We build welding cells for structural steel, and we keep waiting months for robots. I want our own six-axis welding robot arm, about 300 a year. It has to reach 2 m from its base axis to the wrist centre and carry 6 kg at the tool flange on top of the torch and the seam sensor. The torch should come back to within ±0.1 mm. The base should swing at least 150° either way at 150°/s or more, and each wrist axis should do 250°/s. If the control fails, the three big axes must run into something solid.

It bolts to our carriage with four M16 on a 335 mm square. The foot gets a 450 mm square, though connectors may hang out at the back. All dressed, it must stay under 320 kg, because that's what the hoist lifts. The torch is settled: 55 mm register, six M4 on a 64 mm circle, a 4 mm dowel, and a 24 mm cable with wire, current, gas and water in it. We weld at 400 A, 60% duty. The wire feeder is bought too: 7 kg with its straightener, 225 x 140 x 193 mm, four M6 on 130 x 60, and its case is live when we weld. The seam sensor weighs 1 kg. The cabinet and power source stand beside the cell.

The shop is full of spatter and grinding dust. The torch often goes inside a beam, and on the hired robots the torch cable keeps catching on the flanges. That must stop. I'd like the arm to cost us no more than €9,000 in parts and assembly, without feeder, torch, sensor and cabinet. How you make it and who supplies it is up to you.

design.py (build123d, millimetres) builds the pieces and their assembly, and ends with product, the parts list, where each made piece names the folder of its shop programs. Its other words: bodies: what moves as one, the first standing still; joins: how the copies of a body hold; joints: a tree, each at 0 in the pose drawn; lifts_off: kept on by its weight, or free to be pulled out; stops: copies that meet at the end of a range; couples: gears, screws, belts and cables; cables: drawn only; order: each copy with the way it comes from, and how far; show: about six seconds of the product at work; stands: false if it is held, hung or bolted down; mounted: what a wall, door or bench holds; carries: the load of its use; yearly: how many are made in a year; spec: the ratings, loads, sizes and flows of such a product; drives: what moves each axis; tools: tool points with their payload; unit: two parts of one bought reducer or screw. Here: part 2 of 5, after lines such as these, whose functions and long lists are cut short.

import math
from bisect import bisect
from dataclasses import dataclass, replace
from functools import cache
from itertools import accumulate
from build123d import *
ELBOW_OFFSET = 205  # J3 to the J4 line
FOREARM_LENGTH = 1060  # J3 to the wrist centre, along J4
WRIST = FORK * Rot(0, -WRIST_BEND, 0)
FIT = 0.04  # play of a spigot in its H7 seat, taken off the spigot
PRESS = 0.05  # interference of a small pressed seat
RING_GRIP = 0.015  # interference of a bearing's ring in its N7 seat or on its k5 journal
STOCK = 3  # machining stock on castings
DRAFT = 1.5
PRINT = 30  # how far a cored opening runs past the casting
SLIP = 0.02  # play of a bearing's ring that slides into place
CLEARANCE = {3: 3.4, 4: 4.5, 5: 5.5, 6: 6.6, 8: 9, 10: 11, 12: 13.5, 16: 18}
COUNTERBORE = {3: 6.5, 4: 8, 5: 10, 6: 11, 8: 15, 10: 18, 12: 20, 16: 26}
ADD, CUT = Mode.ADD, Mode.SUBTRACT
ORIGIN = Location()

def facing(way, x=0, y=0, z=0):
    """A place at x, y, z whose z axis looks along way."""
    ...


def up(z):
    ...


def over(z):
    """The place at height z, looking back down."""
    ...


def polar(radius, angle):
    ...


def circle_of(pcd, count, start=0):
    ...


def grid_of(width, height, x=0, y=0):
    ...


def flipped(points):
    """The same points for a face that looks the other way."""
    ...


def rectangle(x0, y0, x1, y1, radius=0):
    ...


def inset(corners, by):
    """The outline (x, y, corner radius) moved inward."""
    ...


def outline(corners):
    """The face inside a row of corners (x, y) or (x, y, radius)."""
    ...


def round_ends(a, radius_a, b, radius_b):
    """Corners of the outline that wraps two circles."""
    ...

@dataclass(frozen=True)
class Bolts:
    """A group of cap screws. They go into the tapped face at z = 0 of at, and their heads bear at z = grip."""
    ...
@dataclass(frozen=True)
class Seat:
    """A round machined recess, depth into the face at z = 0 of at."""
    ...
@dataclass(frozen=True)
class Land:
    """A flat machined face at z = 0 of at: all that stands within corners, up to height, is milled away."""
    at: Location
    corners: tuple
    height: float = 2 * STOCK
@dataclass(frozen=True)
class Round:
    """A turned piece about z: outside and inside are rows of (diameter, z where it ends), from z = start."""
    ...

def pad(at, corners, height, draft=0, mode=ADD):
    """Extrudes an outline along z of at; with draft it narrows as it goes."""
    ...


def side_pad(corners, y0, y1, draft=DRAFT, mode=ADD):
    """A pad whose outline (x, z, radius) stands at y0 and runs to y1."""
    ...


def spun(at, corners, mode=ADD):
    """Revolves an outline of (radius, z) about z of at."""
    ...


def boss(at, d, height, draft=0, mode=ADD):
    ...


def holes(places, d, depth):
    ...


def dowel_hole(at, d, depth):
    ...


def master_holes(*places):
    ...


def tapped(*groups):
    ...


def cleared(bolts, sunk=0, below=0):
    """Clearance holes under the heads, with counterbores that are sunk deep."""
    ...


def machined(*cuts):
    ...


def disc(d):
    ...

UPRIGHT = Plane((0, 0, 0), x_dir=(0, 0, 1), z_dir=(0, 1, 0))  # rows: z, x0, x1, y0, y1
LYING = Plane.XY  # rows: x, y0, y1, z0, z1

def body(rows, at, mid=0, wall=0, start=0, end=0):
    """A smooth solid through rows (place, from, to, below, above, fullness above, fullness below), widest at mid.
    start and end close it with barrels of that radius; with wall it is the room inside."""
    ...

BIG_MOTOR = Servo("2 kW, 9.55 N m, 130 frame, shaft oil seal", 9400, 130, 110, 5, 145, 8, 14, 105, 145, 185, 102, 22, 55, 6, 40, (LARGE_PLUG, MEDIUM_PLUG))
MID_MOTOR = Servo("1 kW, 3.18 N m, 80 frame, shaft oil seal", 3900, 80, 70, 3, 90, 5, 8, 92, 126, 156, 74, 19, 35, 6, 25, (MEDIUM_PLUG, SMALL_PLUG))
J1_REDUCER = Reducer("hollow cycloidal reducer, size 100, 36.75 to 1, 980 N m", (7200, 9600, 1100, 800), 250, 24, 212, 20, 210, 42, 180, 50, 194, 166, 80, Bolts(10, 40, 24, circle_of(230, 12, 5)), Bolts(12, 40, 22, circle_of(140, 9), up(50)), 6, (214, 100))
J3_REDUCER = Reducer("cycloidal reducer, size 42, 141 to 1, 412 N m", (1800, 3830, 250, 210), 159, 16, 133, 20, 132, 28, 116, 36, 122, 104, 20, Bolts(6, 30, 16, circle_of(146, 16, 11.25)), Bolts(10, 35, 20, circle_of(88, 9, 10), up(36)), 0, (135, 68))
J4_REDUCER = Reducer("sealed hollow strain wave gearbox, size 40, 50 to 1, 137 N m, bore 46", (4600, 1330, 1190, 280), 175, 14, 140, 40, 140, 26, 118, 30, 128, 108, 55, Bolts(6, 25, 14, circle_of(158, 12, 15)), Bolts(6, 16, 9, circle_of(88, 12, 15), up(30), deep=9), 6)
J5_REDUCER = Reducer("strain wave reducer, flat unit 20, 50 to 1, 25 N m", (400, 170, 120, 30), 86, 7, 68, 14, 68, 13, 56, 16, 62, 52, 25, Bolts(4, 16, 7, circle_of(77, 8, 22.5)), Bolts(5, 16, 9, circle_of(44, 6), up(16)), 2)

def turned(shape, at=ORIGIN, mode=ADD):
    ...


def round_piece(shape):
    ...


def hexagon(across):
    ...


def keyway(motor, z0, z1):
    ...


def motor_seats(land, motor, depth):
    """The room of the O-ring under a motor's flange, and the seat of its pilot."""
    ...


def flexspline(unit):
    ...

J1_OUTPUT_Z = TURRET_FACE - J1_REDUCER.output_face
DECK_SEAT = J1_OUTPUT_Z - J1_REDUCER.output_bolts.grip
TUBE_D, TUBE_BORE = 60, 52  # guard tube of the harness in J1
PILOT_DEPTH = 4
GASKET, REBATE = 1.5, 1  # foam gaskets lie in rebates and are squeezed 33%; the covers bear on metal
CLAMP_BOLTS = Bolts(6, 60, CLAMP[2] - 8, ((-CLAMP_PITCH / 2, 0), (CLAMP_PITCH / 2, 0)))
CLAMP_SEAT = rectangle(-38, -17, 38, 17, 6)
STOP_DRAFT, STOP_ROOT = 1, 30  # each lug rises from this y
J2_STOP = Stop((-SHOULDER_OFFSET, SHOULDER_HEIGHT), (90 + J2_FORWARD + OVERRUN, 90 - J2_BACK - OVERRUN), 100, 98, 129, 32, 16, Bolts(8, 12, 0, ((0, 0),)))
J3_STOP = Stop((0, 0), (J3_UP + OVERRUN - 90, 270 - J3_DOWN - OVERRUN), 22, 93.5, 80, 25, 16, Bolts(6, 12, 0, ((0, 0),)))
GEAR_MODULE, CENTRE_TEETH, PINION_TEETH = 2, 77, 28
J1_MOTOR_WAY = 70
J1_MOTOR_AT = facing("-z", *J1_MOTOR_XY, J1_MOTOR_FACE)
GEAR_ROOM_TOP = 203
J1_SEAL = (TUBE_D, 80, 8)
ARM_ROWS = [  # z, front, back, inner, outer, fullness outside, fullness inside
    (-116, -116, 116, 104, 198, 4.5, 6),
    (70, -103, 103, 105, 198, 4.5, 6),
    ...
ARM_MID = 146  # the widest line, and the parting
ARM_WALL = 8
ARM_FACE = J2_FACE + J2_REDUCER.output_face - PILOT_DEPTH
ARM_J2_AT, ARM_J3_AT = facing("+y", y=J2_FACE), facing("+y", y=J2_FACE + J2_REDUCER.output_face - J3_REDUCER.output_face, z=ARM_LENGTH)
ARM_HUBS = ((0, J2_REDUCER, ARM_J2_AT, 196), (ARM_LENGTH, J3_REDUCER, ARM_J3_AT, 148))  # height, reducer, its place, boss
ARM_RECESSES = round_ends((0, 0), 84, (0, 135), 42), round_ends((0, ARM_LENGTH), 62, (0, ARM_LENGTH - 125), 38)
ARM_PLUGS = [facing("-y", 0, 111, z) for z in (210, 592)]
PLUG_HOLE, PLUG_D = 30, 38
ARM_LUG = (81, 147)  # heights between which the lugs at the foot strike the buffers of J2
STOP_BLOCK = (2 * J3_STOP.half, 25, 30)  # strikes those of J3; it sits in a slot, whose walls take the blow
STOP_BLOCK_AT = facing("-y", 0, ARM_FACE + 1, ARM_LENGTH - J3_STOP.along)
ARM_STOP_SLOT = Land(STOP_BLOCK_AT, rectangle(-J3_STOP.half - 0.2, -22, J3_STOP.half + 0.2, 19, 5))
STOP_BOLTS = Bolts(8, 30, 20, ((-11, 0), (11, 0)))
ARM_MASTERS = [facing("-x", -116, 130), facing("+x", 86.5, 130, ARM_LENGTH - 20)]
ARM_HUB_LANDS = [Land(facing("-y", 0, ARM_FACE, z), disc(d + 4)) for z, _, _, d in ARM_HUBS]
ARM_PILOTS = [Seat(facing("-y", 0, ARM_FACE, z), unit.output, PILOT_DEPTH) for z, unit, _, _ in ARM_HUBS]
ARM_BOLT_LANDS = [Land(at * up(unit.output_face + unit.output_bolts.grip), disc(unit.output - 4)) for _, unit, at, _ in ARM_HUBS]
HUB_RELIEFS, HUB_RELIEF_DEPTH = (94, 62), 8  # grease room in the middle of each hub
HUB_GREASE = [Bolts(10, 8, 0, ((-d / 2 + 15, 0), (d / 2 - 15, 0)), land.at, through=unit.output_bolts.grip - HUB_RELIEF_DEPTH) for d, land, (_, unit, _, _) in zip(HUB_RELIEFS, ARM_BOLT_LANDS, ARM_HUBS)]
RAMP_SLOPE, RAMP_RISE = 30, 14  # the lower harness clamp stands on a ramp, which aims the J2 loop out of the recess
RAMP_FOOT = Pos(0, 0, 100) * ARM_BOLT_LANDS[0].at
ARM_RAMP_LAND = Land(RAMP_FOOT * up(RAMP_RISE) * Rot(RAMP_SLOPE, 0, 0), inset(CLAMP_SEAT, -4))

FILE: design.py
ARM_CLAMP_LANDS = [ARM_RAMP_LAND, Land(Pos(0, 0, -86) * ARM_BOLT_LANDS[1].at, CLAMP_SEAT)]
ARM_PLUG_SEATS = [Seat(at * up(3), PLUG_D + 2, 3, 0) for at in ARM_PLUGS] + [Seat(at, PLUG_HOLE, 8, 0) for at in ARM_PLUGS]


@cache
def arm_skin():
    with BuildPart() as arm:
        add(body(ARM_ROWS, UPRIGHT, ARM_MID, start=ARM_ROWS[0][2], end=ARM_ROWS[-1][2]))
        for z, _, _, d in ARM_HUBS:
            boss(facing("-y", 0, 124, z), d + 2, 124 - ARM_FACE + STOCK, 2)
        for pilot, d in zip(ARM_PILOTS, HUB_RELIEFS):
            boss(pilot.at * up(-PILOT_DEPTH - HUB_RELIEF_DEPTH), d, 20, -3, CUT)
        for sign in (1, -1):
            for end in (J2_STOP.y - J2_STOP.d / 2, ARM_MID + 10):
                side_pad(rectangle(sign * (J2_STOP.half - 26), ARM_LUG[0], sign * J2_STOP.half, ARM_LUG[1], 4), ARM_MID, end)
        pad(STOP_BLOCK_AT * up(-16), rectangle(-J3_STOP.half - 11, -15, J3_STOP.half + 11, 36, 5), 17 + STOCK, DRAFT)
    return arm.part


@cache
def arm_room():
    """The hollow that carries the harness, with a recess for the bolts at each end."""
    with BuildPart() as room:
        add(body([(125, -82, 82, 108, 197, 4, 5.5), *ARM_ROWS[2:6], (625, -68, 68, 108, 188, 4, 5.5), (650, -64, 64, 110, 188, 4, 5.5)], UPRIGHT, ARM_MID, ARM_WALL))
        for recess, land in zip(ARM_RECESSES, ARM_BOLT_LANDS):
            floor = land.at.position.Y + STOCK
            side_pad(recess, floor, 198 + PRINT, 0)
        for land, d in zip(ARM_BOLT_LANDS, HUB_RELIEFS):
            boss(land.at, d + 4, STOCK + 1)
        pad(RAMP_FOOT * up(STOCK), inset(CLAMP_SEAT, 1), 2 * RAMP_RISE - STOCK, DRAFT, CUT)
        pad(ARM_RAMP_LAND.at * up(STOCK), ARM_RAMP_LAND.corners, 2 * RAMP_RISE)
        for at in ARM_PLUGS:
            boss(at * up(-15), PLUG_HOLE - 5, 15 + PRINT, DRAFT)
    return room.part


def make_lower_arm():
    with BuildPart() as arm:
        add(arm_skin())
        add(arm_room(), mode=CUT)
        machined(*ARM_HUB_LANDS, *ARM_PILOTS, *ARM_BOLT_LANDS, *ARM_PLUG_SEATS, *ARM_CLAMP_LANDS, ARM_STOP_SLOT)
        for _, unit, at, _ in ARM_HUBS:
            cleared(unit.output_bolts.on(at))
        tapped(*HUB_GREASE, STOP_BOLTS.on(STOP_BLOCK_AT), *(CLAMP_BOLTS.on(land.at) for land in ARM_CLAMP_LANDS))
        master_holes(*ARM_MASTERS)
    return arm.part


def make_j3_stop_block():
    with BuildPart() as block:
        Box(*STOP_BLOCK, align=(Align.CENTER, Align.CENTER, Align.MIN))
        cleared(STOP_BOLTS, STOP_BLOCK[2] - STOP_BOLTS.grip)
    return block.part


# ---------------------------------------------------------------- elbow housing
ELBOW_ROWS = [  # z, front, back, near, far, fullness far, fullness near
    (-97, -26, 12, -46, 30, 3, 3),
    (-90, -60, 37, -74, 52, 4, 4),
    (-70, -102, 70, -87, 60, 5, 5),
    (-40, -138, 91, -94, 61, 6, 6),
    (0, -168, 102, -100, 61, 6, 6),
    (35, -193, 105, -107, 61, 5, 5.5),
    (72, -224, 107, -116, 61, 4.5, 5),
    (110, -232, 108, -124, 61, 4.5, 5),
    (150, -231, 108, -127, 61, 4.5, 5),
    (190, -229, 108, -126, 61, 4.5, 5),
    (208, -226, 104, -120, 56, 4.5, 5),
    (218, -220, 96, -104, 46, 4.5, 5),
]
ELBOW_NEAR = -90  # the face round the J3 motor's pocket
ELBOW_RECESS = ((-65, 240, 0), (-65, 112, 10), (-108, 84, 16), (-68, -28, 40), (10, -112, 0), (130, -112, 0), (130, 240, 0))
BARREL_D, BARREL_FRONT, BARREL_BACK = 206, -238, -122
ELBOW_TOP = 104
J3_FACE, J3_MOTOR_FACE = ARM_J3_AT.position.Y, 0
J3_AT = facing("+y", y=J3_FACE)
J3_MOTOR_AT = facing("+y", y=J3_MOTOR_FACE) * Rot(0, 0, 215)
J3_POCKET = 146
J4_AT = facing("-x", -195, 0, ELBOW_OFFSET)
J3_LUG_WAY = sum(J3_STOP.ways) / 2
J3_LUG = ((*J3_STOP.flank(0, 81), 2), (*J3_STOP.flank(0, 106), 2), (*polar(126, J3_LUG_WAY), 80), (*J3_STOP.flank(1, 106), 2), (*J3_STOP.flank(1, 81), 2), (*polar(100, J3_LUG_WAY), 80))
BARREL_RIB, BARREL_RIB_Y = rectangle(-212, 214, -124, 232, 6), -112  # along the near side
BARREL_FLAT, BARREL_FLAT_HALF = rectangle(-230, 288, -128, 311, 4), 42  # on top
BARREL_LUG, BARREL_LUG_HALF = rectangle(-235, 93, -215, 108, 3), 14  # under the mouth
ELBOW_HATCH = rectangle(-200, 50, -128, 128, 12)
HATCH_Y = 72
ELBOW_PORT, ELBOW_PORT_D = (-88, 72), 34  # the motors' leads come out here
CABLE_BUSH_AT = facing("-y", ELBOW_PORT[0], -77, ELBOW_PORT[1])
ELBOW_CORNER = ((30, 86, 5), (96, 86, 14), (94, -8, 4), (74, 54, 90))  # cored from the far side


def belt_span(teeth, first, second):
    """Distance between two pulleys of so many teeth under an HTD 5M belt."""
    r1, r2 = (pitch_radius(n) for n in (first, second))
    span = teeth * BELT_PITCH / 2
    for _ in range(30):
        lean = math.asin((r1 - r2) / span)
        span = (teeth * BELT_PITCH - r1 * (math.pi + 2 * lean) - r2 * (math.pi - 2 * lean)) / (2 * math.cos(lean))
    return span


def pitch_radius(teeth):
    return teeth * BELT_PITCH / (2 * math.pi)


BELT_PITCH = 5
J4_BELT = (72, 48, 24)  # teeth of the belt, the driven pulley and the motor's pulley
J4_BELT_WAY = 220  # from +y toward +z
J4_MOTOR_YZ = polar(belt_span(*J4_BELT), J4_BELT_WAY)
ELBOW_REAR = facing("+x", BARREL_BACK, 0, ELBOW_OFFSET)
BELT_ROOM = round_ends((0, 0), 76, J4_MOTOR_YZ, 29)
REAR_PLATE = ((94, -94, 94), (94, 94, 94), (-66, 94, 92), (-110, -27, 20), (-110, -94, 38))
REAR_PLATE_THICK = 8
REAR_BOLTS = Bolts(5, 20, REAR_PLATE_THICK, tuple(polar(86, a) for a in range(-75, 151, 45)), ELBOW_REAR)

ELBOW_J3_LAND = Land(J3_AT, disc(176))
ELBOW_J3_SEAT = Seat(J3_AT, J3_REDUCER.spigot, J3_REDUCER.spigot_length + 2)
ELBOW_MOTOR_LAND = Land(J3_MOTOR_AT * over(0), disc(126))
ELBOW_MOTOR_RING, ELBOW_MOTOR_PILOT = motor_seats(ELBOW_MOTOR_LAND, MID_MOTOR, 20)
J3_MOTOR_BOLTS = MID_MOTOR.bolts(18).on(J3_MOTOR_AT)
J3_GREASE = Bolts(10, 8, 0, ((0, 52),), ELBOW_MOTOR_LAND.at, through=20)
ELBOW_FRONT_LAND = Land(facing("-x", BARREL_FRONT, 0, ELBOW_OFFSET), disc(BARREL_D + 4))
ELBOW_J4_MOUTH = Seat(ELBOW_FRONT_LAND.at, J4_REDUCER.d + 3, J4_AT.position.X - BARREL_FRONT)
ELBOW_J4_SEAT = Seat(J4_AT, J4_REDUCER.spigot, 30)
ELBOW_REAR_LAND = Land(ELBOW_REAR, rectangle(-111, -95, 150, 150, 40))
ELBOW_HATCH_LAND = Land(facing("+y", y=HATCH_Y), flipped(inset(ELBOW_HATCH, -3)))
HATCH_BOLTS = Bolts(4, 12, 2, grid_of(58, 64, -164, -89), ELBOW_HATCH_LAND.at)
FEEDER_PAD = rectangle(40, -56, 98, 44, 10)
ELBOW_FEEDER_LAND = Land(up(ELBOW_TOP + 4), inset(FEEDER_PAD, -3))
BRACKET_THICK = 8
BRACKET_BOLTS = Bolts(8, 20, BRACKET_THICK, grid_of(28, 64, 72, -6), ELBOW_FEEDER_LAND.at)
ELBOW_CLAMP_LAND = Land(Pos(-8, 22, ELBOW_TOP + 4) * Rot(0, 0, 90), CLAMP_SEAT)
ELBOW_MASTERS = [facing("+x", 84.5, 59, -20), facing("+y", BARREL_FRONT + 12, BARREL_D / 2, ELBOW_OFFSET)]


@cache
def elbow_notch():
    """The open room behind the barrel, where the J4 motor lies."""
    with BuildPart() as notch:
        pad(facing("+x", BARREL_BACK + STOCK), rectangle(-113, ELBOW_TOP, 125, 330, 12), 250)
    return notch.part


@cache
def elbow_skin():
    r, length = BARREL_D / 2, BARREL_BACK - BARREL_FRONT + 2 * STOCK
    with BuildPart() as elbow:
        add(body(ELBOW_ROWS, UPRIGHT))
        side_pad(ELBOW_RECESS, ELBOW_NEAR, -140, -3, CUT)
        add(elbow_notch(), mode=CUT)
        spun(ELBOW_FRONT_LAND.at * over(STOCK), [(0, 0), (r, 0), (r, length - 9, 8), (r - 7, length), (0, length)])
        boss(J3_AT * up(-30), 174, 30 + STOCK, 2)
        side_pad(ELBOW_HATCH, 30, HATCH_Y + STOCK)
        side_pad(J3_LUG, STOP_ROOT, J3_STOP.top, STOP_DRAFT)
        side_pad(BARREL_RIB, -80, BARREL_RIB_Y)
        for side in (-1, 1):
            side_pad(BARREL_FLAT, 0, side * BARREL_FLAT_HALF)
            side_pad(BARREL_LUG, 0, side * BARREL_LUG_HALF)
        pad(ELBOW_CLAMP_LAND.at * up(STOCK), inset(CLAMP_SEAT, 1), -16)
        pad(up(ELBOW_TOP - 12), FEEDER_PAD, 16 + STOCK)
        spun(J3_MOTOR_AT * over(-STOCK), [(0, 0), (J3_POCKET / 2 - 2, 0, 6), (J3_POCKET / 2 + 1.5, 110), (0, 110)], CUT)
        r, floor = J3_REDUCER.spigot / 2 - STOCK, J3_MOTOR_FACE + 16 - J3_FACE  # grease room behind the J3 reducer
        spun(J3_AT, [(0, 10), (r + 0.5, 10), (r - 1.5, floor, 4), (0, floor)], CUT)
    return elbow.part


@cache
def elbow_rooms():
    """The bore of the barrel with the belt room, and the cable room under it."""
    mouth, seat = ELBOW_J4_MOUTH.d / 2 - STOCK, J4_REDUCER.spigot / 2 - STOCK
    with BuildPart() as bore:
        spun(J4_AT, [(0, ELBOW_J4_MOUTH.depth + PRINT), (mouth, ELBOW_J4_MOUTH.depth + PRINT), (mouth, STOCK, 3), (seat, STOCK), (seat, -32), (0, -32)])
        pad(ELBOW_REAR * up(STOCK + 1), BELT_ROOM, -STOCK - 1 - 46)
    with BuildPart() as cables:
        side_pad(((-200, 100, 12), (-140, -12, 14), (-104, -12, 10), (-84, 62, 30), (-100, 92, 8), (-132, 92, 8), (-140, 112, 8), (-196, 112, 4)), 48, -76, 0)
        side_pad(inset(ELBOW_HATCH, 14), 40, HATCH_Y + PRINT)
        boss(facing("-y", ELBOW_PORT[0], 20, ELBOW_PORT[1]), ELBOW_PORT_D, 140 + PRINT)
    with BuildPart() as corner:
        side_pad(ELBOW_CORNER, -72, 60 + PRINT, 0)
    return bore.part, cables.part, corner.part


def make_elbow_housing():
    with BuildPart() as elbow:
        add(elbow_skin())
        add(elbow_rooms(), mode=CUT)
        machined(ELBOW_J3_LAND, ELBOW_J3_SEAT, ELBOW_MOTOR_LAND, ELBOW_MOTOR_RING, ELBOW_MOTOR_PILOT, ELBOW_HATCH_LAND)
        machined(ELBOW_FRONT_LAND, ELBOW_J4_MOUTH, ELBOW_J4_SEAT, ELBOW_REAR_LAND, ELBOW_FEEDER_LAND, ELBOW_CLAMP_LAND)
        tapped(J3_REDUCER.case_bolts.on(J3_AT), J4_REDUCER.case_bolts.on(J4_AT), J3_MOTOR_BOLTS, J3_GREASE, REAR_BOLTS, HATCH_BOLTS, BRACKET_BOLTS)
        tapped(*J3_STOP.studs, CLAMP_BOLTS.on(ELBOW_CLAMP_LAND.at))
        master_holes(*ELBOW_MASTERS)
    return elbow.part


# ---------------------------------------------------------------- forearm neck
NECK_FRONT, NECK_BACK = 570, FOREARM_LENGTH + BARREL_FRONT - 3
NECK_ROWS = [  # x, near, far, bottom, top, fullness above, fullness below
    (NECK_FRONT - STOCK, -74, 74, -56, 102, 2.5, 2.2),
    (586, -67, 67, -53, 86, 2.4, 2.2),
    (606, -59, 59, -52, 70, 2.3, 2.1),
    (632, -57, 57, -54, 63, 2.2, 2.1),
    (690, -68, 68, -68, 72, 2.1, 2.05),
    (750, -79, 79, -79, 81, 2, 2),
    (795, -85, 85, -85, 86, 2, 2),
    (NECK_BACK + STOCK, -87, 87, -87, 87, 2, 2),
]
NECK_WALL = 6
NECK_BORE, NECK_SPIGOT, NECK_SOCKET = 52, 60, 116
NECK_REAR = facing("+x", NECK_BACK)
NECK_NOSE = facing("-x", NECK_FRONT)
NECK_BOLTS = Bolts(6, 25, 12, circle_of(156, 8, 22.5), NECK_REAR * over(0), through=19)
ROOT_FLANGE = 15
ROOT_BOLTS = Bolts(8, 30, ROOT_FLANGE, grid_of(58, 44), NECK_NOSE)
ROOT_DOWEL, ROOT_DOWEL_D, ROOT_DOWEL_DEPTH = NECK_NOSE * Pos(0, 56), 6, 9
NECK_REAR_LAND = Land(NECK_REAR, disc(182))
NECK_REAR_SEAT = Seat(NECK_REAR, NECK_SOCKET, 6)
NECK_FRONT_LAND = Land(NECK_NOSE, rectangle(-82, -62, 82, 108, 20))
NECK_FRONT_SEAT = Seat(NECK_NOSE, NECK_SPIGOT, 5)
NECK_MASTER = facing("+y", NECK_BACK - 9, 86.5)
SCALLOP_FLOOR, SCALLOP_AT = 65, polar(78, 22.5)[1]
NECK_SCALLOPS = [Land(Rot(turn, 0, 0) * up(SCALLOP_FLOOR), rectangle(690, y - 9, NECK_BACK - NECK_BOLTS.grip, y + 9, 4), 25) for turn in (0, 90, 180, 270) for y in (-SCALLOP_AT, SCALLOP_AT)]


@cache
def neck_skin():
    return body(NECK_ROWS, LYING)


@cache
def neck_room():
    core = NECK_SOCKET / 2 - STOCK
    with BuildPart() as room:
        add(body([(598, -54, 54, -47, 66, 2.3, 2.1), (612, *NECK_ROWS[3][1:]), (640, -56, 56, -50, 63, 2.2, 2.1), (690, -64, 64, -62, 66, 2, 2), (740, -67, 67, -67, 67, 2, 2), (802, -67, 67, -67, 67, 2, 2)], LYING, wall=NECK_WALL))
        spun(NECK_NOSE, [(0, PRINT), (NECK_BORE / 2, PRINT), (NECK_BORE / 2, -32), (0, -32)])
        spun(NECK_REAR, [(0, PRINT), (core, PRINT), (core, -22), (0, -22)])
    return room.part


def make_forearm_neck():
    with BuildPart() as neck:
        add(neck_skin())
        add(neck_room(), mode=CUT)
        machined(NECK_REAR_LAND, NECK_REAR_SEAT, NECK_FRONT_LAND, NECK_FRONT_SEAT, *NECK_SCALLOPS)
        cleared(NECK_BOLTS)
        tapped(ROOT_BOLTS)
        dowel_hole(ROOT_DOWEL, ROOT_DOWEL_D, ROOT_DOWEL_DEPTH)
        master_holes(NECK_MASTER)
    return neck.part


# ---------------------------------------------------------------- fork and its covers
CHEEK = ((-64, 38, 49), (345, 126, 400), (474, 136, 32), (528, 72, 60), (566, 24, 25), (566, -32, 16), (505, -27, 40), (440, 0, 60), (230, -1, 400), (-38, -64, 49))
CHEEK_IN, CHEEK_SEAT, CHEEK_OUT = 54, 62, 82  # inner face, motor seats and cover joint, from the middle
CHEEK_RIM, GASKET_WIDTH = 10, 5
COVER_HEIGHT, COVER_WALL, COVER_BEVEL = 19, 4.5, 11
COVER_RING, COVER_RING_WIDTH = 74, 3
COVER_SCREWS = ((-24, 39), (224, 94), (440, 128), (526, 66), (558, -22), (440, 4), (247, 3), (-15, -47))
COVER_GRIP, COVER_SCALLOP = 9, 13
ROOT_D, ROOT_RISE, ROOT_FRONT = 180, 19, 488
BRIDGE_FRONT, BRIDGE_UNDER, FORK_WALL = 326, 29, 7
J5_BELT, J6_FIRST_BELT, J6_SECOND_BELT = (205, 28, 16), (64, 40, 16), (145, 40, 16)
J5_BELT_WAY, J6_FIRST_WAY, J6_SECOND_WAY = 8.6, 7.5, 11.2
J5_MOTOR_XZ = polar(belt_span(*J5_BELT), J5_BELT_WAY)
IDLER_XZ = polar(belt_span(*J6_SECOND_BELT), J6_SECOND_WAY)
J6_MOTOR_XZ = tuple(a + b for a, b in zip(IDLER_XZ, polar(belt_span(*J6_FIRST_BELT), J6_FIRST_WAY)))


def on_cheek(side, x=0, z=0, way=0, y=CHEEK_SEAT):
    """A place on a cheek (side -1 near, 1 far) that looks outward, with its x axis raised by way."""
    return Pos(x, side * y, z) * Rot(0, -way, 0) * (facing("-y") if side < 0 else facing("+y"))


def cheek_corners(side, corners):
    return tuple(corners) if side < 0 else flipped(corners)


PLATE_THICK, PLATE_TRAVEL = 5, 2  # each motor plate slides this far both ways to tension its belt
PLATE_SCREWS = ((-16, 37), (16, 37), (0, -37))
MOTOR_PLATE = ((-31, -31, 4), (-9, -43, 6), (9, -43, 6), (31, -31, 4), (31, 33, 4), (22, 43, 5), (-22, 43, 5), (-31, 33, 4))
IDLER_PLATE = ((-24, 0, 20), (-9, -43, 6), (9, -43, 6), (24, 0, 20), (24, 43, 6), (-24, 43, 6))
PLATE_BOLTS = Bolts(4, 12, PLATE_THICK, PLATE_SCREWS, deep=10)
J5_MOTOR_AT, J6_MOTOR_AT = on_cheek(-1, *J5_MOTOR_XZ, J5_BELT_WAY), on_cheek(1, *J6_MOTOR_XZ, J6_FIRST_WAY) * Rot(0, 0, 180)
IDLER_AT = on_cheek(1, *IDLER_XZ, J6_SECOND_WAY) * Rot(0, 0, 180)
MOTOR_WINDOW = rectangle(-35, -31.5, 35, 31.5, 6)
LEAD_WINDOWS = ((1, rectangle(426, 42, 482, 110, 12)), (-1, rectangle(346, 42, 402, 107, 12)))  # room for each motor's plugs
TUNNEL = ((-50, -48, 42), (50, -48, 42), (50, BRIDGE_UNDER, 0), (-50, BRIDGE_UNDER, 0))  # through the root; a bulkhead closes it
J5_MASTER_WAY = 102
FORK_MASTER = Rot(0, -J5_MASTER_WAY, 0) * facing("+x", 51.5, 66)
CAP_D, CAP_SEAT = 82, 58  # the J5 cap and the J6 cartridge in the cheeks' tips
CAP_BOLTS = Bolts(4, 12, 4, circle_of(72, 6), through=CHEEK_SEAT - CHEEK_IN)
FORK_PADS = [(J5_MOTOR_AT, rectangle(-34, -44, 34, 44, 6)), (J6_MOTOR_AT, rectangle(-34, -44, 34, 44, 6)), (IDLER_AT, rectangle(-27, -44, 27, 44, 6)), (on_cheek(-1), disc(CAP_D + 2)), (on_cheek(1), disc(CAP_D + 2))]
FORK_SEAT_LANDS = [Land(at, corners, CHEEK_OUT - CHEEK_SEAT) for at, corners in FORK_PADS]
FORK_JOINT_LANDS = [Land(on_cheek(side, y=CHEEK_OUT), rectangle(-65, -145, 585, 145, 10), 10) for side in (-1, 1)]
GASKET_STEP = inset(CHEEK, GASKET_WIDTH + 0.2)  # outside it, each rim is rebated
FORK_CAP_SEATS = [Seat(on_cheek(side), CAP_SEAT, CHEEK_SEAT - CHEEK_IN + 1) for side in (-1, 1)]
COVER_BOLTS = {side: Bolts(4, 16, COVER_GRIP, cheek_corners(side, COVER_SCREWS), on_cheek(side, y=CHEEK_OUT)) for side in (-1, 1)}
FORK_REAR_LAND = Land(NECK_NOSE * over(0), flipped(rectangle(-95, -72, 95, 116, 20)))
FORK_REAR_SEAT = Seat(FORK_REAR_LAND.at, NECK_SPIGOT, 5)
FORK_REAR_BORE = Seat(FORK_REAR_LAND.at * up(-5), NECK_BORE, ROOT_FLANGE - 4, 0)
FORK_SPOT_FACE = Seat(NECK_NOSE * up(ROOT_FLANGE + 5), 89, 5, 0)


@cache
def fork_skin():
    r, top = ROOT_D / 2, CHEEK_OUT + STOCK
    with BuildPart() as fork:
        for side in (-1, 1):
            side_pad(inset(CHEEK, -2.2), 0, side * top)
        spun(facing("+x", 0, 0, ROOT_RISE), [(0, ROOT_FRONT - 2), (r, ROOT_FRONT, 16), (r, NECK_FRONT + STOCK, 8), (0, NECK_FRONT + STOCK + 2)])
        for side in (-1, 1):
            side_pad(FORK_JOINT_LANDS[0].corners, side * top, side * (top + 10), 0, CUT)
        for side in (-1, 1):
            side_pad(inset(CHEEK, CHEEK_RIM - 0.5), side * (top + 6), side * (CHEEK_SEAT + 2), 1, CUT)
    return fork.part

@cache
def fork_rooms():
    """The gap between the cheeks with the tunnel in the root, and the motor room in the bridge."""
    w, wall = CHEEK_IN, FORK_WALL
    flange = NECK_FRONT - ROOT_FLANGE - STOCK
    with BuildPart() as gap:
        pad(up(-100), ((-90, -w, 0), (ROOT_FRONT - 6, -w, 38), (ROOT_FRONT - 6, w, 38), (-90, w, 0)), 100 + BRIDGE_UNDER)
        pad(up(BRIDGE_UNDER), ((-90, -w, 0), (BRIDGE_FRONT, -w, 22), (BRIDGE_FRONT, w, 22), (-90, w, 0)), 130)
        pad(facing("+x", 440), TUNNEL, 62)
    with BuildPart() as motors:
        side_pad(((BRIDGE_FRONT + wall, BRIDGE_UNDER + wall, 5), (504, BRIDGE_UNDER + wall, 0), (504, 88, 10), (468, 127, 20), (BRIDGE_FRONT + wall, 113, 5)), -w, w, 0)
        pad(facing("+x", 500), ((-w, -50, 48), (w, -50, 48), (w, 94, 38), (-w, 94, 38)), flange - 500)
        boss(facing("+x", flange - 2), NECK_BORE - 2 * STOCK, ROOT_FLANGE + PRINT)
        for at in (J5_MOTOR_AT, J6_MOTOR_AT):
            pad(at * up(-14), MOTOR_WINDOW, 18.5)
        for side, window in LEAD_WINDOWS:
            side_pad(window, side * (w - 4), side * (CHEEK_SEAT + 4.5), 0)
    return gap.part, motors.part


def make_fork():
    with BuildPart() as fork:
        add(fork_skin())
        add(fork_rooms(), mode=CUT)
        machined(*FORK_JOINT_LANDS, *FORK_SEAT_LANDS, *FORK_CAP_SEATS, FORK_REAR_LAND, FORK_REAR_SEAT, FORK_REAR_BORE, FORK_SPOT_FACE)
        for side, land in zip((-1, 1), FORK_JOINT_LANDS):
            extrude(land.at * (outline(land.corners) - outline(cheek_corners(side, GASKET_STEP))), amount=-REBATE, mode=CUT)
        cleared(ROOT_BOLTS)
        dowel_hole(ROOT_DOWEL * over(0), ROOT_DOWEL_D, ROOT_DOWEL_DEPTH)
        tapped(*COVER_BOLTS.values(), *(PLATE_BOLTS.on(at) for at in (J5_MOTOR_AT, J6_MOTOR_AT, IDLER_AT)), *(CAP_BOLTS.on(on_cheek(side)) for side in (-1, 1)))
        master_holes(FORK_MASTER)
    return fork.part


COVER_JOINT = Land(over(0), rectangle(-65, -145, 585, 145, 10))
COVER_PIP = Seat(up(COVER_HEIGHT), 8, 1, 0)  # a pip and a ring mark the J5 axis


def cover_scallops(side):
    return [Seat(Pos(x, y, COVER_HEIGHT + 2), COVER_SCALLOP, COVER_HEIGHT + 2 - COVER_GRIP, 0) for x, y in COVER_BOLTS[side].points]


@cache
def cover_room(side):
    shape, top = cheek_corners(side, CHEEK), COVER_HEIGHT
    with BuildPart() as hollow:
        loft([up(z) * outline(inset(shape, by)) for z, by in ((-STOCK - 1, COVER_WALL), (top - 10, COVER_WALL + 0.4), (top - COVER_WALL + 0.5, COVER_BEVEL + 2))], ruled=True)
        for x, y in COVER_BOLTS[side].points:
            boss(Pos(x, y, top), COVER_SCALLOP + 8, -top - 2 * STOCK, 2, CUT)
    return hollow.part


@cache
def cover_skin(side):
    """A side cover, lying on its joint face."""
    shape, top = cheek_corners(side, CHEEK), COVER_HEIGHT
    with BuildPart() as cover:
        loft([up(z) * outline(inset(shape, by)) for z, by in ((-STOCK, 0), (top - 9, 0.4), (top - 4, 3), (top - 1, 7), (top, COVER_BEVEL))], ruled=True)
    return cover.part


def side_cover(side):
    with BuildPart() as cover:
        add(cover_skin(side))
        add(cover_room(side), mode=CUT)
        machined(COVER_JOINT, COVER_PIP, *cover_scallops(side))
        spun(COVER_PIP.at, rectangle((COVER_RING - COVER_RING_WIDTH) / 2, -COVER_PIP.depth, (COVER_RING + COVER_RING_WIDTH) / 2, 0), CUT)
        cleared(replace(COVER_BOLTS[side], at=ORIGIN))
    return cover.part


def make_near_cover():
    return side_cover(-1)


def make_far_cover():
    return side_cover(1)


# ---------------------------------------------------------------- wrist body
EAR_OUT, NEAR_EAR_IN, FAR_EAR_IN = 52, 20, 19
NEAR_EAR_RADIUS, FAR_EAR_RADIUS = 50, 42
NOSE_D, NOSE_BACK, NOSE_FACE = 104, 50, 70
J6_MODULE, RING_TEETH, J6_PINION_TEETH, J6_SHIFT = 0.8, 83, 13, 0.3
J6_PINION_Y = J6_MODULE * (RING_TEETH + J6_PINION_TEETH) / 2
J5_AT = facing("-y", y=-(CHEEK_IN - 1 - J5_REDUCER.output_face))
J6_AT = facing("-x")  # z runs from the wrist centre toward the torch
J6_PINION_AT = facing("-x", y=J6_PINION_Y)
SMALL_BEARING = (8, 16, 5)  # 688
SMALL_SEAT = SMALL_BEARING[1] - RING_GRIP
PINION_BEARING = (8, 19, 6)  # 698, next to the pinion's teeth
SUPPORT_BEARING = (50, 65, 7)
J6_BEARING = (50, 80, 13)
SPACER_LENGTH = 12
MITRE_BACK = 22  # from the apex of the mitre gears to their backs
PINION_BEARINGS = (MITRE_BACK + SPACER_LENGTH, MITRE_BACK + 2 * SPACER_LENGTH + SMALL_BEARING[2])
SNAP_RING = (19.6, 1.3, 1)  # takes the mitre gear's thrust: groove, width, thickness
REAR_SEAL = (32, 42, 4)  # closes the ring gear's room toward the cable way
NOSE_BOLTS = Bolts(4, 30, 20, circle_of(93, 6, 30), J6_AT * up(NOSE_FACE))

WRIST_NEAR_LAND = Land(facing("-y", y=-EAR_OUT), rectangle(-75, -56, 56, 56, 10))
WRIST_J5_MOUTH = Seat(WRIST_NEAR_LAND.at, J5_REDUCER.d + 2, EAR_OUT + J5_AT.position.Y)
WRIST_J5_SEAT = Seat(J5_AT, J5_REDUCER.spigot, J5_REDUCER.spigot_length + 1)
WRIST_FAR_LAND = Land(facing("+y", y=EAR_OUT), rectangle(-75, -56, 56, 56, 10))
WRIST_SUPPORT_SEAT = Seat(WRIST_FAR_LAND.at, SUPPORT_BEARING[1] - RING_GRIP, SUPPORT_BEARING[2])
WRIST_GEAR_ROOM = Seat(WRIST_FAR_LAND.at * up(-SUPPORT_BEARING[2]), 60, 21.5, 0)
WRIST_FACE = Land(NOSE_BOLTS.at, disc(NOSE_D + 6))
WRIST_RING_ROOM = Seat(NOSE_BOLTS.at, 72, 11)
WRIST_SEAL_SEAT = Seat(NOSE_BOLTS.at * up(-WRIST_RING_ROOM.depth), *REAR_SEAL[1:])
WRIST_PINION_MOUTH = Seat(J6_PINION_AT * up(NOSE_FACE), PINION_BEARING[1] + SLIP, NOSE_FACE - PINION_BEARINGS[1])
WRIST_PINION_SEAT = Seat(J6_PINION_AT * up(PINION_BEARINGS[1]), SMALL_BEARING[1] + SLIP, PINION_BEARINGS[1] - PINION_BEARINGS[0], 0)
WRIST_RING_GROOVE = Seat(J6_PINION_AT * over(PINION_BEARINGS[1] + PINION_BEARING[2]), SNAP_RING[0], SNAP_RING[2] + 0.1, 0)
WRIST_PINION_WAY = Seat(J6_PINION_AT * up(PINION_BEARINGS[0]), 14, 12, 0)  # opens into the support bearing's shoulder
NOSE_PORTS_Z, EAR_PORTS_Y = NOSE_FACE - WRIST_RING_ROOM.depth / 2, 35
WRIST_GREASE = [  # an inlet and an outlet for the ring gear's room, and for the mitre gears'
    *(Bolts(6, 6, 0, ((0, 0),), J6_AT * Rot(0, 0, turn) * facing("+x", NOSE_D / 2, 0, NOSE_PORTS_Z), through=17) for turn in (120, 300)),
    *(Bolts(6, 6, 0, ((0, 0),), Rot(0, turn, 0) * facing("+x", FAR_EAR_RADIUS + 1, EAR_PORTS_Y), through=14) for turn in (-50, 50)),
]
WRIST_MASTERS = [Rot(0, -J5_MASTER_WAY, 0) * facing("+x", FAR_EAR_RADIUS + 1, EAR_PORTS_Y), J6_AT * Rot(0, 0, 60) * facing("+x", NOSE_D / 2, 0, NOSE_PORTS_Z - 2)]  # the gauge of J6 sits on the flange's dowel


@cache
def wrist_skin():
    r = NOSE_D / 2
    with BuildPart() as wrist:
        for side, radius, inner in ((-1, NEAR_EAR_RADIUS, NEAR_EAR_IN), (1, FAR_EAR_RADIUS, FAR_EAR_IN)):
            side_pad(round_ends((0, 0), radius + 1, (-44, 0), 22), side * inner, side * (EAR_OUT + STOCK))
        spun(J6_AT, [(0, NOSE_BACK - 6), (r - 12, NOSE_BACK - 6, 6), (r, NOSE_BACK + 2, 6), (r, NOSE_FACE + 2), (0, NOSE_FACE + STOCK + 1)])
        spun(J5_AT, [(0, -J5_REDUCER.spigot_length + 2), (J5_REDUCER.spigot / 2 - STOCK - 1, -J5_REDUCER.spigot_length + 2, 3), (J5_REDUCER.spigot / 2 - STOCK, STOCK), (WRIST_J5_MOUTH.d / 2 - STOCK - 1, STOCK, 3), (WRIST_J5_MOUTH.d / 2 - STOCK, 22), (0, 22)], CUT)
        spun(WRIST_GEAR_ROOM.at, [(0, STOCK - WRIST_GEAR_ROOM.depth), (WRIST_GEAR_ROOM.d / 2 - STOCK - 1, STOCK - WRIST_GEAR_ROOM.depth, 3), (WRIST_GEAR_ROOM.d / 2 - STOCK + 1, 14), (0, 14)], CUT)
    return wrist.part


@cache
def wrist_room():
    """The gap between the ears and the straight way of the torch cable."""
    with BuildPart() as room:
        pad(up(-80), rectangle(-NOSE_BACK + 4, -NEAR_EAR_IN, 80, FAR_EAR_IN, 8), 160)
        spun(J6_AT, [(0, 40), (19, 40), (19, NOSE_FACE + PRINT), (0, NOSE_FACE + PRINT)])
    return room.part


def make_wrist_body():
    with BuildPart() as wrist:
        add(wrist_skin())
        add(wrist_room(), mode=CUT)
        machined(WRIST_NEAR_LAND, WRIST_J5_MOUTH, WRIST_J5_SEAT, WRIST_FAR_LAND, WRIST_SUPPORT_SEAT, WRIST_GEAR_ROOM, WRIST_FACE, WRIST_RING_ROOM, WRIST_SEAL_SEAT)
        machined(WRIST_PINION_MOUTH, WRIST_PINION_SEAT, WRIST_RING_GROOVE, WRIST_PINION_WAY)
        tapped(J5_REDUCER.case_bolts.on(J5_AT), NOSE_BOLTS, *WRIST_GREASE)
        master_holes(*WRIST_MASTERS)
    return wrist.part


# ---------------------------------------------------------------- gears, pulleys and belts
PRESSURE_ANGLE = 20


@dataclass(frozen=True)
class Teeth:
    """Involute teeth from z0 to z1; one of them stands on the x axis."""
    module: float
    count: int
    z0: float
    z1: float
    shift: float = 0
    backlash: float = 0.08  # taken off each tooth

    @property
    def tip(self):
        return self.module * (self.count + 2 + 2 * self.shift)

    def half_angle(self, r):
        """Half the angle that a tooth takes at radius r."""
        alpha, pitch = math.radians(PRESSURE_ANGLE), self.module * self.count / 2
        here = math.acos(min(pitch * math.cos(alpha) / r, 1))
        thickness = self.module * (math.pi / 2 + 2 * self.shift * math.tan(alpha)) - self.backlash
        return math.degrees(thickness / (2 * pitch) + math.tan(alpha) - alpha - math.tan(here) + here)


def cut_teeth(teeth):
    alpha, pitch, step = math.radians(PRESSURE_ANGLE), teeth.module * teeth.count / 2, 360 / teeth.count
    form = math.hypot(pitch * math.cos(alpha), pitch * math.sin(alpha) - (1 - teeth.shift) * teeth.module / math.sin(alpha))
    radii = (teeth.tip / 2 + 0.2, (teeth.tip / 2 + form) / 2, form)
    left, right = ([polar(r, side * (step / 2 - teeth.half_angle(r))) for r in radii] for side in (1, -1))
    root, beyond = (teeth.tip / 2 - 2.25 * teeth.module, 0), (teeth.tip / 2 + 1, 0)
    gap = Face(Wire([Edge.make_three_point_arc(*arc) for arc in (left, (left[-1], root, right[-1]), right[::-1], (right[0], beyond, left[0]))]))
    cutter = Solid.extrude(gap, (0, 0, teeth.z1 - teeth.z0))
    add([cutter.moved(up(teeth.z0) * Rot(0, 0, step * (k + 0.5))) for k in range(teeth.count)], mode=CUT)


BELT_LAND, BELT_BACK, GROOVE_D, GROOVE_DEPTH = 0.57, 1.17, 3.2, 2.16  # HTD 5M
GROOVE_FLARE, GROOVE_TIP = 8, 0.48  # lean of a groove's flanks, and radius of the teeth's tips


@dataclass(frozen=True)
class Grooves:
    """The grooves of an HTD 5M pulley from z0 to z1; one of them lies on the x axis."""
    count: int
    z0: float
    z1: float

    @property
    def tip(self):
        return round(2 * (pitch_radius(self.count) - BELT_LAND), 2)

    @property
    def places(self):
        return [Pos(x, y, self.z1) for x, y in circle_of(self.tip - 2 * GROOVE_DEPTH + GROOVE_D, self.count)]

    def flank(self, off=0):
        """One side of the groove on the x axis, off from the metal: its floor, both ends of the straight flank, and the middle and end of the tip's round."""
        r, centre = GROOVE_D / 2, Vector(self.tip / 2 - GROOVE_DEPTH + GROOVE_D / 2, 0)
        along, out = Vector(polar(1, GROOVE_FLARE)), Vector(polar(1, 90 + GROOVE_FLARE))
        foot = centre + out * (r + GROOVE_TIP)
        run = math.sqrt((self.tip / 2 - GROOVE_TIP) ** 2 - foot.dot(out) ** 2) - foot.dot(along)
        crest = foot + along * run
        ways = (-out, (crest.normalized() - out).normalized(), crest.normalized())
        return [centre - Vector(r - off, 0), centre + out * (r - off), *(crest + way * (GROOVE_TIP + off) for way in ways)]


def cut_grooves(grooves):
    floor, *left = grooves.flank()
    left.append(left[-1] + Vector(1, 0))
    right = [Vector(point.X, -point.Y) for point in left]
    sides = [edge for side in (left, right) for edge in (Edge.make_line(*side[:2]), Edge.make_three_point_arc(*side[1:4]), Edge.make_line(*side[3:]))]
    gap = Face(Wire([Edge.make_three_point_arc(left[0], floor, right[0]), *sides, Edge.make_line(left[-1], right[-1])]))
    cutter = Solid.extrude(gap, (0, 0, grooves.z1 - grooves.z0))
    add([cutter.moved(up(grooves.z0) * Rot(0, 0, 360 * k / grooves.count)) for k in range(grooves.count)], mode=CUT)


def turn_of(place, frame):
    """The angle of one place's x axis in another."""
    seen = frame.inverse() * place
    way = (seen * Pos(1, 0)).position - seen.position
    return math.degrees(math.atan2(way.Y, way.X))


@dataclass(frozen=True)
class Belt:
    """A belt in the plane of at: the driven pulley on the origin, turned by turn, and the driving one along x."""
    teeth: int
    driven: int
    driving: int
    width: int
    at: Location
    turn: float = 0

    @property
    def name(self):
        return f"timing belt round-tooth 5 mm, {self.width} wide, endless, {self.teeth * BELT_PITCH} long, {self.teeth} teeth"

    @property
    def ratio(self):
        return self.driven / self.driving

    @property
    def span(self):
        return belt_span(self.teeth, self.driven, self.driving)

    @property
    def lean(self):
        return math.asin((pitch_radius(self.driven) - pitch_radius(self.driving)) / self.span)

    @property
    def first_tooth(self):
        return (math.pi / 2 - self.lean - math.radians(self.turn)) * pitch_radius(self.driven) % BELT_PITCH

    @property
    def driver(self):
        """The place of the driving pulley, turned so that its grooves take the belt's teeth."""
        past = (self.first_tooth - self.span * math.cos(self.lean)) % BELT_PITCH
        return self.at * Pos(self.span, 0) * Rot(0, 0, math.degrees(math.pi / 2 - self.lean - past / pitch_radius(self.driving)))

    def point(self, s, out):
        """The point s along the pitch line, clockwise from the start of the upper run, and out from it."""
        a, run, s = self.lean, self.span * math.cos(self.lean), s % (self.teeth * BELT_PITCH)
        r1, r2 = pitch_radius(self.driven), pitch_radius(self.driving)
        for x, r, angle, wrap, next_x, next_r in ((0, r1, math.pi / 2 - a, math.pi - 2 * a, self.span, r2), (self.span, r2, a - math.pi / 2, math.pi + 2 * a, 0, r1)):
            if s < run:
                return x + (r + out) * math.cos(angle) + s * math.sin(angle), (r + out) * math.sin(angle) - s * math.cos(angle)
            if s < run + wrap * next_r or not next_x:
                angle -= (s - run) / next_r
                return next_x + (next_r + out) * math.cos(angle), (next_r + out) * math.sin(angle)
            s -= run + wrap * next_r


def make_belt(belt):
    half, depth, edges = 1.5, 2.06, []
    for k in range(belt.teeth):
        s = belt.first_tooth + k * BELT_PITCH
        a, b, c, d = (belt.point(s + along, -BELT_LAND - deep) for along, deep in ((-half, 0), (0, depth), (half, 0), (BELT_PITCH - half, 0)))
        edges += [Edge.make_three_point_arc(a, b, c), Edge.make_line(c, d)]
    back = outline(round_ends((0, 0), pitch_radius(belt.driven) + BELT_BACK, (belt.span, 0), pitch_radius(belt.driving) + BELT_BACK))
    with BuildPart() as band:
        extrude(Face(back.outer_wire(), [Wire(edges)]), amount=belt.width / 2, both=True)
    return band.part


PULLEY_HUB, SET_SCREW = 7, 4


def pulley_set_screw(belt, motor):
    """The tapped hole in the hub of a motor's pulley."""
    return Bolts(SET_SCREW, 5, 0, ((0, 0),), facing("+y", 0, motor.shaft / 2 + 5.5, belt.width / 2 + 2 + PULLEY_HUB / 2), through=6)


def make_motor_pulley(belt, motor):
    """A stock pulley with two flanges; the belt's middle lies on z = 0."""
    half = belt.width / 2 + 1
    grooves, end = Grooves(belt.driving, -half, half), half + 1 + PULLEY_HUB
    with BuildPart() as pulley:
        turned(Round(-half - 1, ((grooves.tip + 5, -half), (grooves.tip, half), (grooves.tip + 5, half + 1), (motor.shaft + 11, end)), ((motor.shaft, end),), 0.2))
        cut_grooves(grooves)
        keyway(motor, -half - 1, end)
        tapped(pulley_set_screw(belt, motor))
    return pulley.part


def drilled_round(shape, *groups, sunk=0):
    """A turned piece with clearance holes for groups of screws."""
    with BuildPart() as piece:
        turned(shape)
        for bolts in groups:
            cleared(bolts, sunk)
    return piece.part


# ---------------------------------------------------------------- J1 to J3 drives
TUBE_AT, TUBE_PRESS = up(DECK_SEAT), 0.07
TUBE_END = GEAR_ROOM_TOP + J1_SEAL[2] + 2 - DECK_SEAT
CABLE_TUBE = Round(-4, ((TUBE_D + 6, 0), (TUBE_D + TUBE_PRESS, J1_OUTPUT_Z - DECK_SEAT), (TUBE_D - FIT, TUBE_END)), ((TUBE_BORE, TUBE_END),), 1, (TUBE_END, 56, 5))
SLEEVE_FLANGE, SLEEVE_PILOT = 8, 72
CENTRE_GEAR_AT = up(179) * Rot(0, 0, J1_MOTOR_WAY)
CENTRE_GEAR_TEETH = Teeth(GEAR_MODULE, CENTRE_TEETH, 0, 17)
CENTRE_GEAR = Round(0, ((CENTRE_GEAR_TEETH.tip, CENTRE_GEAR_TEETH.z1),), ((SLEEVE_PILOT, CENTRE_GEAR_TEETH.z1),))
CENTRE_BOLTS = Bolts(5, 25, CENTRE_GEAR.end, circle_of(88, 6), through=SLEEVE_FLANGE)
J1_PINION_TEETH = Teeth(GEAR_MODULE, PINION_TEETH, 33, 50)
J1_PINION = Round(0, ((40, J1_PINION_TEETH.z0), (J1_PINION_TEETH.tip, J1_PINION_TEETH.z1)), ((BIG_MOTOR.shaft, J1_PINION_TEETH.z1),))
J1_ROTOR_AT = J1_MOTOR_AT * Rot(0, 0, 180 - J1_MOTOR_WAY + 180 / PINION_TEETH)
END_WASHER = Round(0, ((32, 4),), ((CLEARANCE[6], 4),))
J1_END_SCREW = BIG_MOTOR.end_screw(18, 1 + END_WASHER.end)
GEAR_SCREW_GRIP = 11


def make_cable_tube():
    return round_piece(CABLE_TUBE)


def make_j1_input():
    """The hollow input of the J1 reducer, with the centre gear's seat on z = 0."""
    with BuildPart() as sleeve:
        turned(Round(-60, ((J1_REDUCER.bore, -18.9), (82, -17.1), (J1_REDUCER.bore, -10.9), (82, -SLEEVE_FLANGE), (104, 0), (SLEEVE_PILOT - FIT, 4)), ((TUBE_D + 4, 4),)))
        tapped(CENTRE_BOLTS)
    return sleeve.part


def make_centre_gear():
    with BuildPart() as gear:
        turned(CENTRE_GEAR)
        cut_teeth(CENTRE_GEAR_TEETH)
        cleared(CENTRE_BOLTS)
    return gear.part


def make_j1_pinion():
    with BuildPart() as pinion:
        turned(J1_PINION)
        cut_teeth(J1_PINION_TEETH)
        keyway(BIG_MOTOR, 0, J1_PINION.end)
    return pinion.part


def make_end_washer():
    return round_piece(END_WASHER)


def make_input_gear(unit, motor, reach):
    """The input gear that comes with a cycloidal reducer; it is keyed on the motor's shaft, whose flange lies reach behind the reducer's."""
    shoulder, end = motor.pilot_height + 1, motor.shaft_length
    nose, tip = reach + unit.bearings[1] - 1, reach + 10
    with BuildPart() as gear:
        turned(Round(shoulder, ((motor.shaft + 14, nose), (unit.bore, tip)), ((motor.shaft, end + 1), (CLEARANCE[6], end + GEAR_SCREW_GRIP), (COUNTERBORE[6], tip))))
        keyway(motor, shoulder, end)
    return gear.part


def make_grease_plug(port):
    with BuildPart() as plug:
        turned(Round(-port.length, ((port.size, 0),)))
        pad(ORIGIN, hexagon(port.size / 2), -port.length / 2, mode=CUT)
    return plug.part


# ---------------------------------------------------------------- J4 drive
J4_DRIVE = Belt(*J4_BELT, 15, ELBOW_REAR * up(-16) * Rot(0, 0, J4_BELT_WAY))
J4_PULLEY_AT = J4_DRIVE.at * up(-9)
J4_BORE, J4_INPUT_D = 46, 64
J4_GROOVES = Grooves(J4_DRIVE.driven, -2, 19)
J4_PULLEY = Round(J4_GROOVES.z0, ((J4_GROOVES.tip, J4_GROOVES.z1),), ((J4_INPUT_D, 0), (J4_BORE, J4_GROOVES.z1)))
J4_PULLEY_BOLTS = Bolts(4, 25, J4_PULLEY.end, circle_of(55, 6), through=7)
J4_PLATE_AT = ELBOW_REAR * Pos(*J4_MOTOR_YZ, REAR_PLATE_THICK) * Rot(0, 0, J4_BELT_WAY - 180)
J4_MOTOR_AT = J4_PLATE_AT * over(PLATE_THICK) * Rot(0, 0, 180)
J4_ROTOR_AT = J4_DRIVE.driver * over(16 + REAR_PLATE_THICK + PLATE_THICK)
HUB_AT = NECK_REAR * over(0)
J4_HUB = Round(-NECK_BOLTS.through, ((172, 0), (NECK_SOCKET - 0.1, 5)), ((J4_REDUCER.output, -16), (NECK_BORE, -7), (102, 5)))
HUB_BOLTS = J4_REDUCER.output_bolts.on(up(-16 - J4_REDUCER.output_face))
BELT_COVER_AT, BELT_COVER_THICK = ELBOW_REAR * up(REAR_PLATE_THICK) * Rot(0, 0, J4_BELT_WAY), 6  # over the window through which the belt is fitted and checked
BELT_COVER_BOLTS = Bolts(4, 12, BELT_COVER_THICK, tuple(polar(70, a) for a in (90, 150, 210, 270)), BELT_COVER_AT, through=REAR_PLATE_THICK)
GUARD_AT = ELBOW_REAR * up(REAR_PLATE_THICK + BELT_COVER_THICK)
GUARD_TUBE = Round(-130, ((44, 0), (66, 3)), ((41, 3),))
# The torch cable has a liner of its own through J4. The leads lie outside it, in the notches of two rings, and wind round it between them.
LINER, LINER_FRONT, LINER_BACK = (28, 1), 486, FOREARM_LENGTH - 98
LEAD_RADIUS, NOTCH_RADIUS, NOTCH_WIDTH = 17.3, 16.5, 8
MOTOR_LEADS, SENSOR_LEADS, LEAD_TWIST = (140, 162, 184, 206), (20, 45), 67  # their angles at the elbow, and how much less these are in the fork
LEAD_GUIDE_AT = GUARD_AT * up(GUARD_TUBE.end)
LEAD_GUIDE = Round(0, ((66, 5),), ((LINER[0] + 0.3, 5),))
GUARD_BOLTS = Bolts(4, 16, GUARD_TUBE.end + LEAD_GUIDE.end, circle_of(55, 3, 90), through=BELT_COVER_THICK)
SPIGOT_RING = Round(-4.8, ((NECK_SPIGOT + PRESS, 4.8),), ((LINER[0] - 2 * PRESS, 4.8),))  # centres the fork, and holds the liner


def make_j4_input():
    """The hollow wave generator, with the pulley's seat on z = 0."""
    with BuildPart() as generator:
        turned(Round(-77, ((J4_REDUCER.bore, -36), (flexspline(J4_REDUCER) - 3.5, -18), (J4_REDUCER.bore, -J4_PULLEY_BOLTS.through), (J4_INPUT_D - FIT, 0)), ((J4_BORE, 0),)))
        tapped(J4_PULLEY_BOLTS)
    return generator.part


def make_j4_pulley():
    with BuildPart() as pulley:
        turned(J4_PULLEY)
        cut_grooves(J4_GROOVES)
        cleared(J4_PULLEY_BOLTS)
    return pulley.part


def make_j4_hub():
    with BuildPart() as hub:
        turned(J4_HUB)
        cleared(HUB_BOLTS)
        tapped(NECK_BOLTS.seen_from(HUB_AT))
    return hub.part


def make_guard_tube():
    return drilled_round(GUARD_TUBE, GUARD_BOLTS)


def notches(turn=0):
    """From and to of the notches for the leads."""
    return [(leads[0] + turn, leads[-1] + turn) for leads in (MOTOR_LEADS, SENSOR_LEADS)]


def cut_notches(shape, turn=0):
    section = outline(rectangle(NOTCH_RADIUS - NOTCH_WIDTH / 2, shape.start, NOTCH_RADIUS + NOTCH_WIDTH / 2, shape.end))
    for start, end in notches(turn):
        revolve(Rot(0, 0, start) * Plane.XZ.location * section, Axis.Z, end - start, mode=CUT)
        holes([Pos(*polar(NOTCH_RADIUS, angle), shape.end) for angle in (start, end)], NOTCH_WIDTH, shape.end - shape.start)


def make_lead_guide():
    with BuildPart() as guide:
        turned(LEAD_GUIDE)
        cut_notches(LEAD_GUIDE)
        cleared(GUARD_BOLTS.on(up(-GUARD_TUBE.end)))
    return guide.part


def make_spigot_ring():
    with BuildPart() as ring:
        turned(SPIGOT_RING)
        cut_notches(SPIGOT_RING, -LEAD_TWIST)
    return ring.part


def make_cable_liner():
    d, wall = LINER
    return round_piece(Round(0, ((d, LINER_BACK - LINER_FRONT),), ((d - 2 * wall, LINER_BACK - LINER_FRONT),), 0))


# ---------------------------------------------------------------- J5 drive
INNER_BELT, OUTER_BELT, WRIST_BELT = 76.5, 88, 9  # the belts' planes from the fork's middle, and their width
J5_DRIVE = Belt(*J5_BELT, WRIST_BELT, on_cheek(-1, way=J5_BELT_WAY, y=INNER_BELT))
J5_ROTOR_AT = J5_DRIVE.driver * up(CHEEK_SEAT - INNER_BELT)
J5_PILOT = Seat(up(J5_REDUCER.output_face), 32, 2.5)
J5_CAP = Round(-11, ((J5_PILOT.d - FIT, -9), (CAP_SEAT - FIT, 0), (CAP_D, CAP_BOLTS.grip)), ((26, CAP_BOLTS.grip),))
J5_CAP_BOLTS = J5_REDUCER.output_bolts.on(up(-J5_REDUCER.output_bolts.grip - J5_REDUCER.output_face))
J5_PULLEY_AT = on_cheek(-1, way=J5_BELT_WAY, y=51)
J5_GROOVES = Grooves(J5_DRIVE.driven, 20, 31)
J5_PULLEY = Round(-2, ((8 - FIT, 0), (24, J5_GROOVES.z0), (J5_GROOVES.tip, J5_GROOVES.z1)))
J5_PULLEY_BOLTS = Bolts(3, 35, 28, circle_of(16, 4))


def make_j5_input():
    """The wave generator, with the pulley's seat on z = 0."""
    with BuildPart() as generator:
        turned(Round(-27.5, ((J5_REDUCER.bore, -25.9), (flexspline(J5_REDUCER) - 3.5, -11.1), (J5_REDUCER.bore, 0))))
        machined(Seat(ORIGIN, 8, 3))
        tapped(J5_PULLEY_BOLTS)
    return generator.part


def make_j5_cap():
    with BuildPart() as cap:
        turned(J5_CAP)
        cleared(J5_CAP_BOLTS, CAP_BOLTS.grip)
        cleared(CAP_BOLTS)
    return cap.part


def make_j5_pulley():
    with BuildPart() as pulley:
        turned(J5_PULLEY)
        cut_grooves(J5_GROOVES)
        cleared(J5_PULLEY_BOLTS, J5_PULLEY.end - J5_PULLEY_BOLTS.grip)
    return pulley.part


# ---------------------------------------------------------------- J6 drive: two belts, mitre gears and a spur stage
SHAFT, SHOULDER, BEARING_STOP = SMALL_BEARING[0], 10.5, 14  # a shoulder touches only the inner ring, a stop only the outer
BEARING_PITCH = SMALL_BEARING[2] + SPACER_LENGTH
SPACER = Round(0, ((SHOULDER, SPACER_LENGTH),), ((SHAFT + 0.1, SPACER_LENGTH),), 0.2)
MITRE_MODULE, MITRE_TEETH, MITRE_FACE, MITRE_HUB, MITRE_PIN_AT = 1.25, 20, 6, 16, 17.8
J6_BACKLASH = 0.01  # off each tooth of both stages: a shim sets the mitre gears' mesh, and the play of the bearing housing that of the spur gears
SPRING_PIN = (3, 16, 0.6)  # ISO 8752, through each hub and its shaft: diameter, length, wall
MITRE_PIN = facing("+x", z=MITRE_PIN_AT)
SHAFT_END = 9.5

PINION_MITRE_AT = J6_PINION_AT * Rot(0, 0, 180)
J6_TEETH = Teeth(J6_MODULE, J6_PINION_TEETH, 59, 68, J6_SHIFT, J6_BACKLASH)
J6_PINION = Round(SHAFT_END, ((SHAFT, PINION_BEARINGS[1] + PINION_BEARING[2]), (8.8, J6_TEETH.z0), (J6_TEETH.tip, J6_TEETH.z1)), lead=0.3)

CROSS_AT = WRIST * facing("+y", y=J6_PINION_Y) * Rot(0, 0, 180 + 180 / MITRE_TEETH)
CROSS_BEARINGS = (MITRE_BACK, MITRE_BACK + BEARING_PITCH)
CUP_SEAT = CROSS_BEARINGS[1] + SMALL_BEARING[2] + 1
CUP_GROOVES = Grooves(J6_SECOND_BELT[1], -12, 3)
CUP_PULLEY = Round(-13, ((CUP_GROOVES.tip + 6, CUP_GROOVES.z0), (CUP_GROOVES.tip, CUP_GROOVES.z1), (20, 10.5)), ((30, 0), (SHAFT, 10.5)), 0.3)
CUP_PIN = facing("+x", z=7)
CROSS_SHAFT = Round(SHAFT_END, ((SHAFT, CUP_SEAT - 1), (SHOULDER, CUP_SEAT), (SHAFT - 0.02, CUP_SEAT + CUP_PULLEY.end)), lead=0.3)
CROSS_PINS = [MITRE_PIN, up(CUP_SEAT) * CUP_PIN]
SHOULDER_GAP = 0.5  # the J5 reducer locates the wrist, so the support bearing slides to its own place on the cartridge
SHIM = 0.5  # under the cartridge's flange; the fitter laps it to suit
CARTRIDGE_SEAT = J6_PINION_Y + MITRE_BACK - CHEEK_SEAT
CARTRIDGE_END = CARTRIDGE_SEAT + BEARING_PITCH + SMALL_BEARING[2]
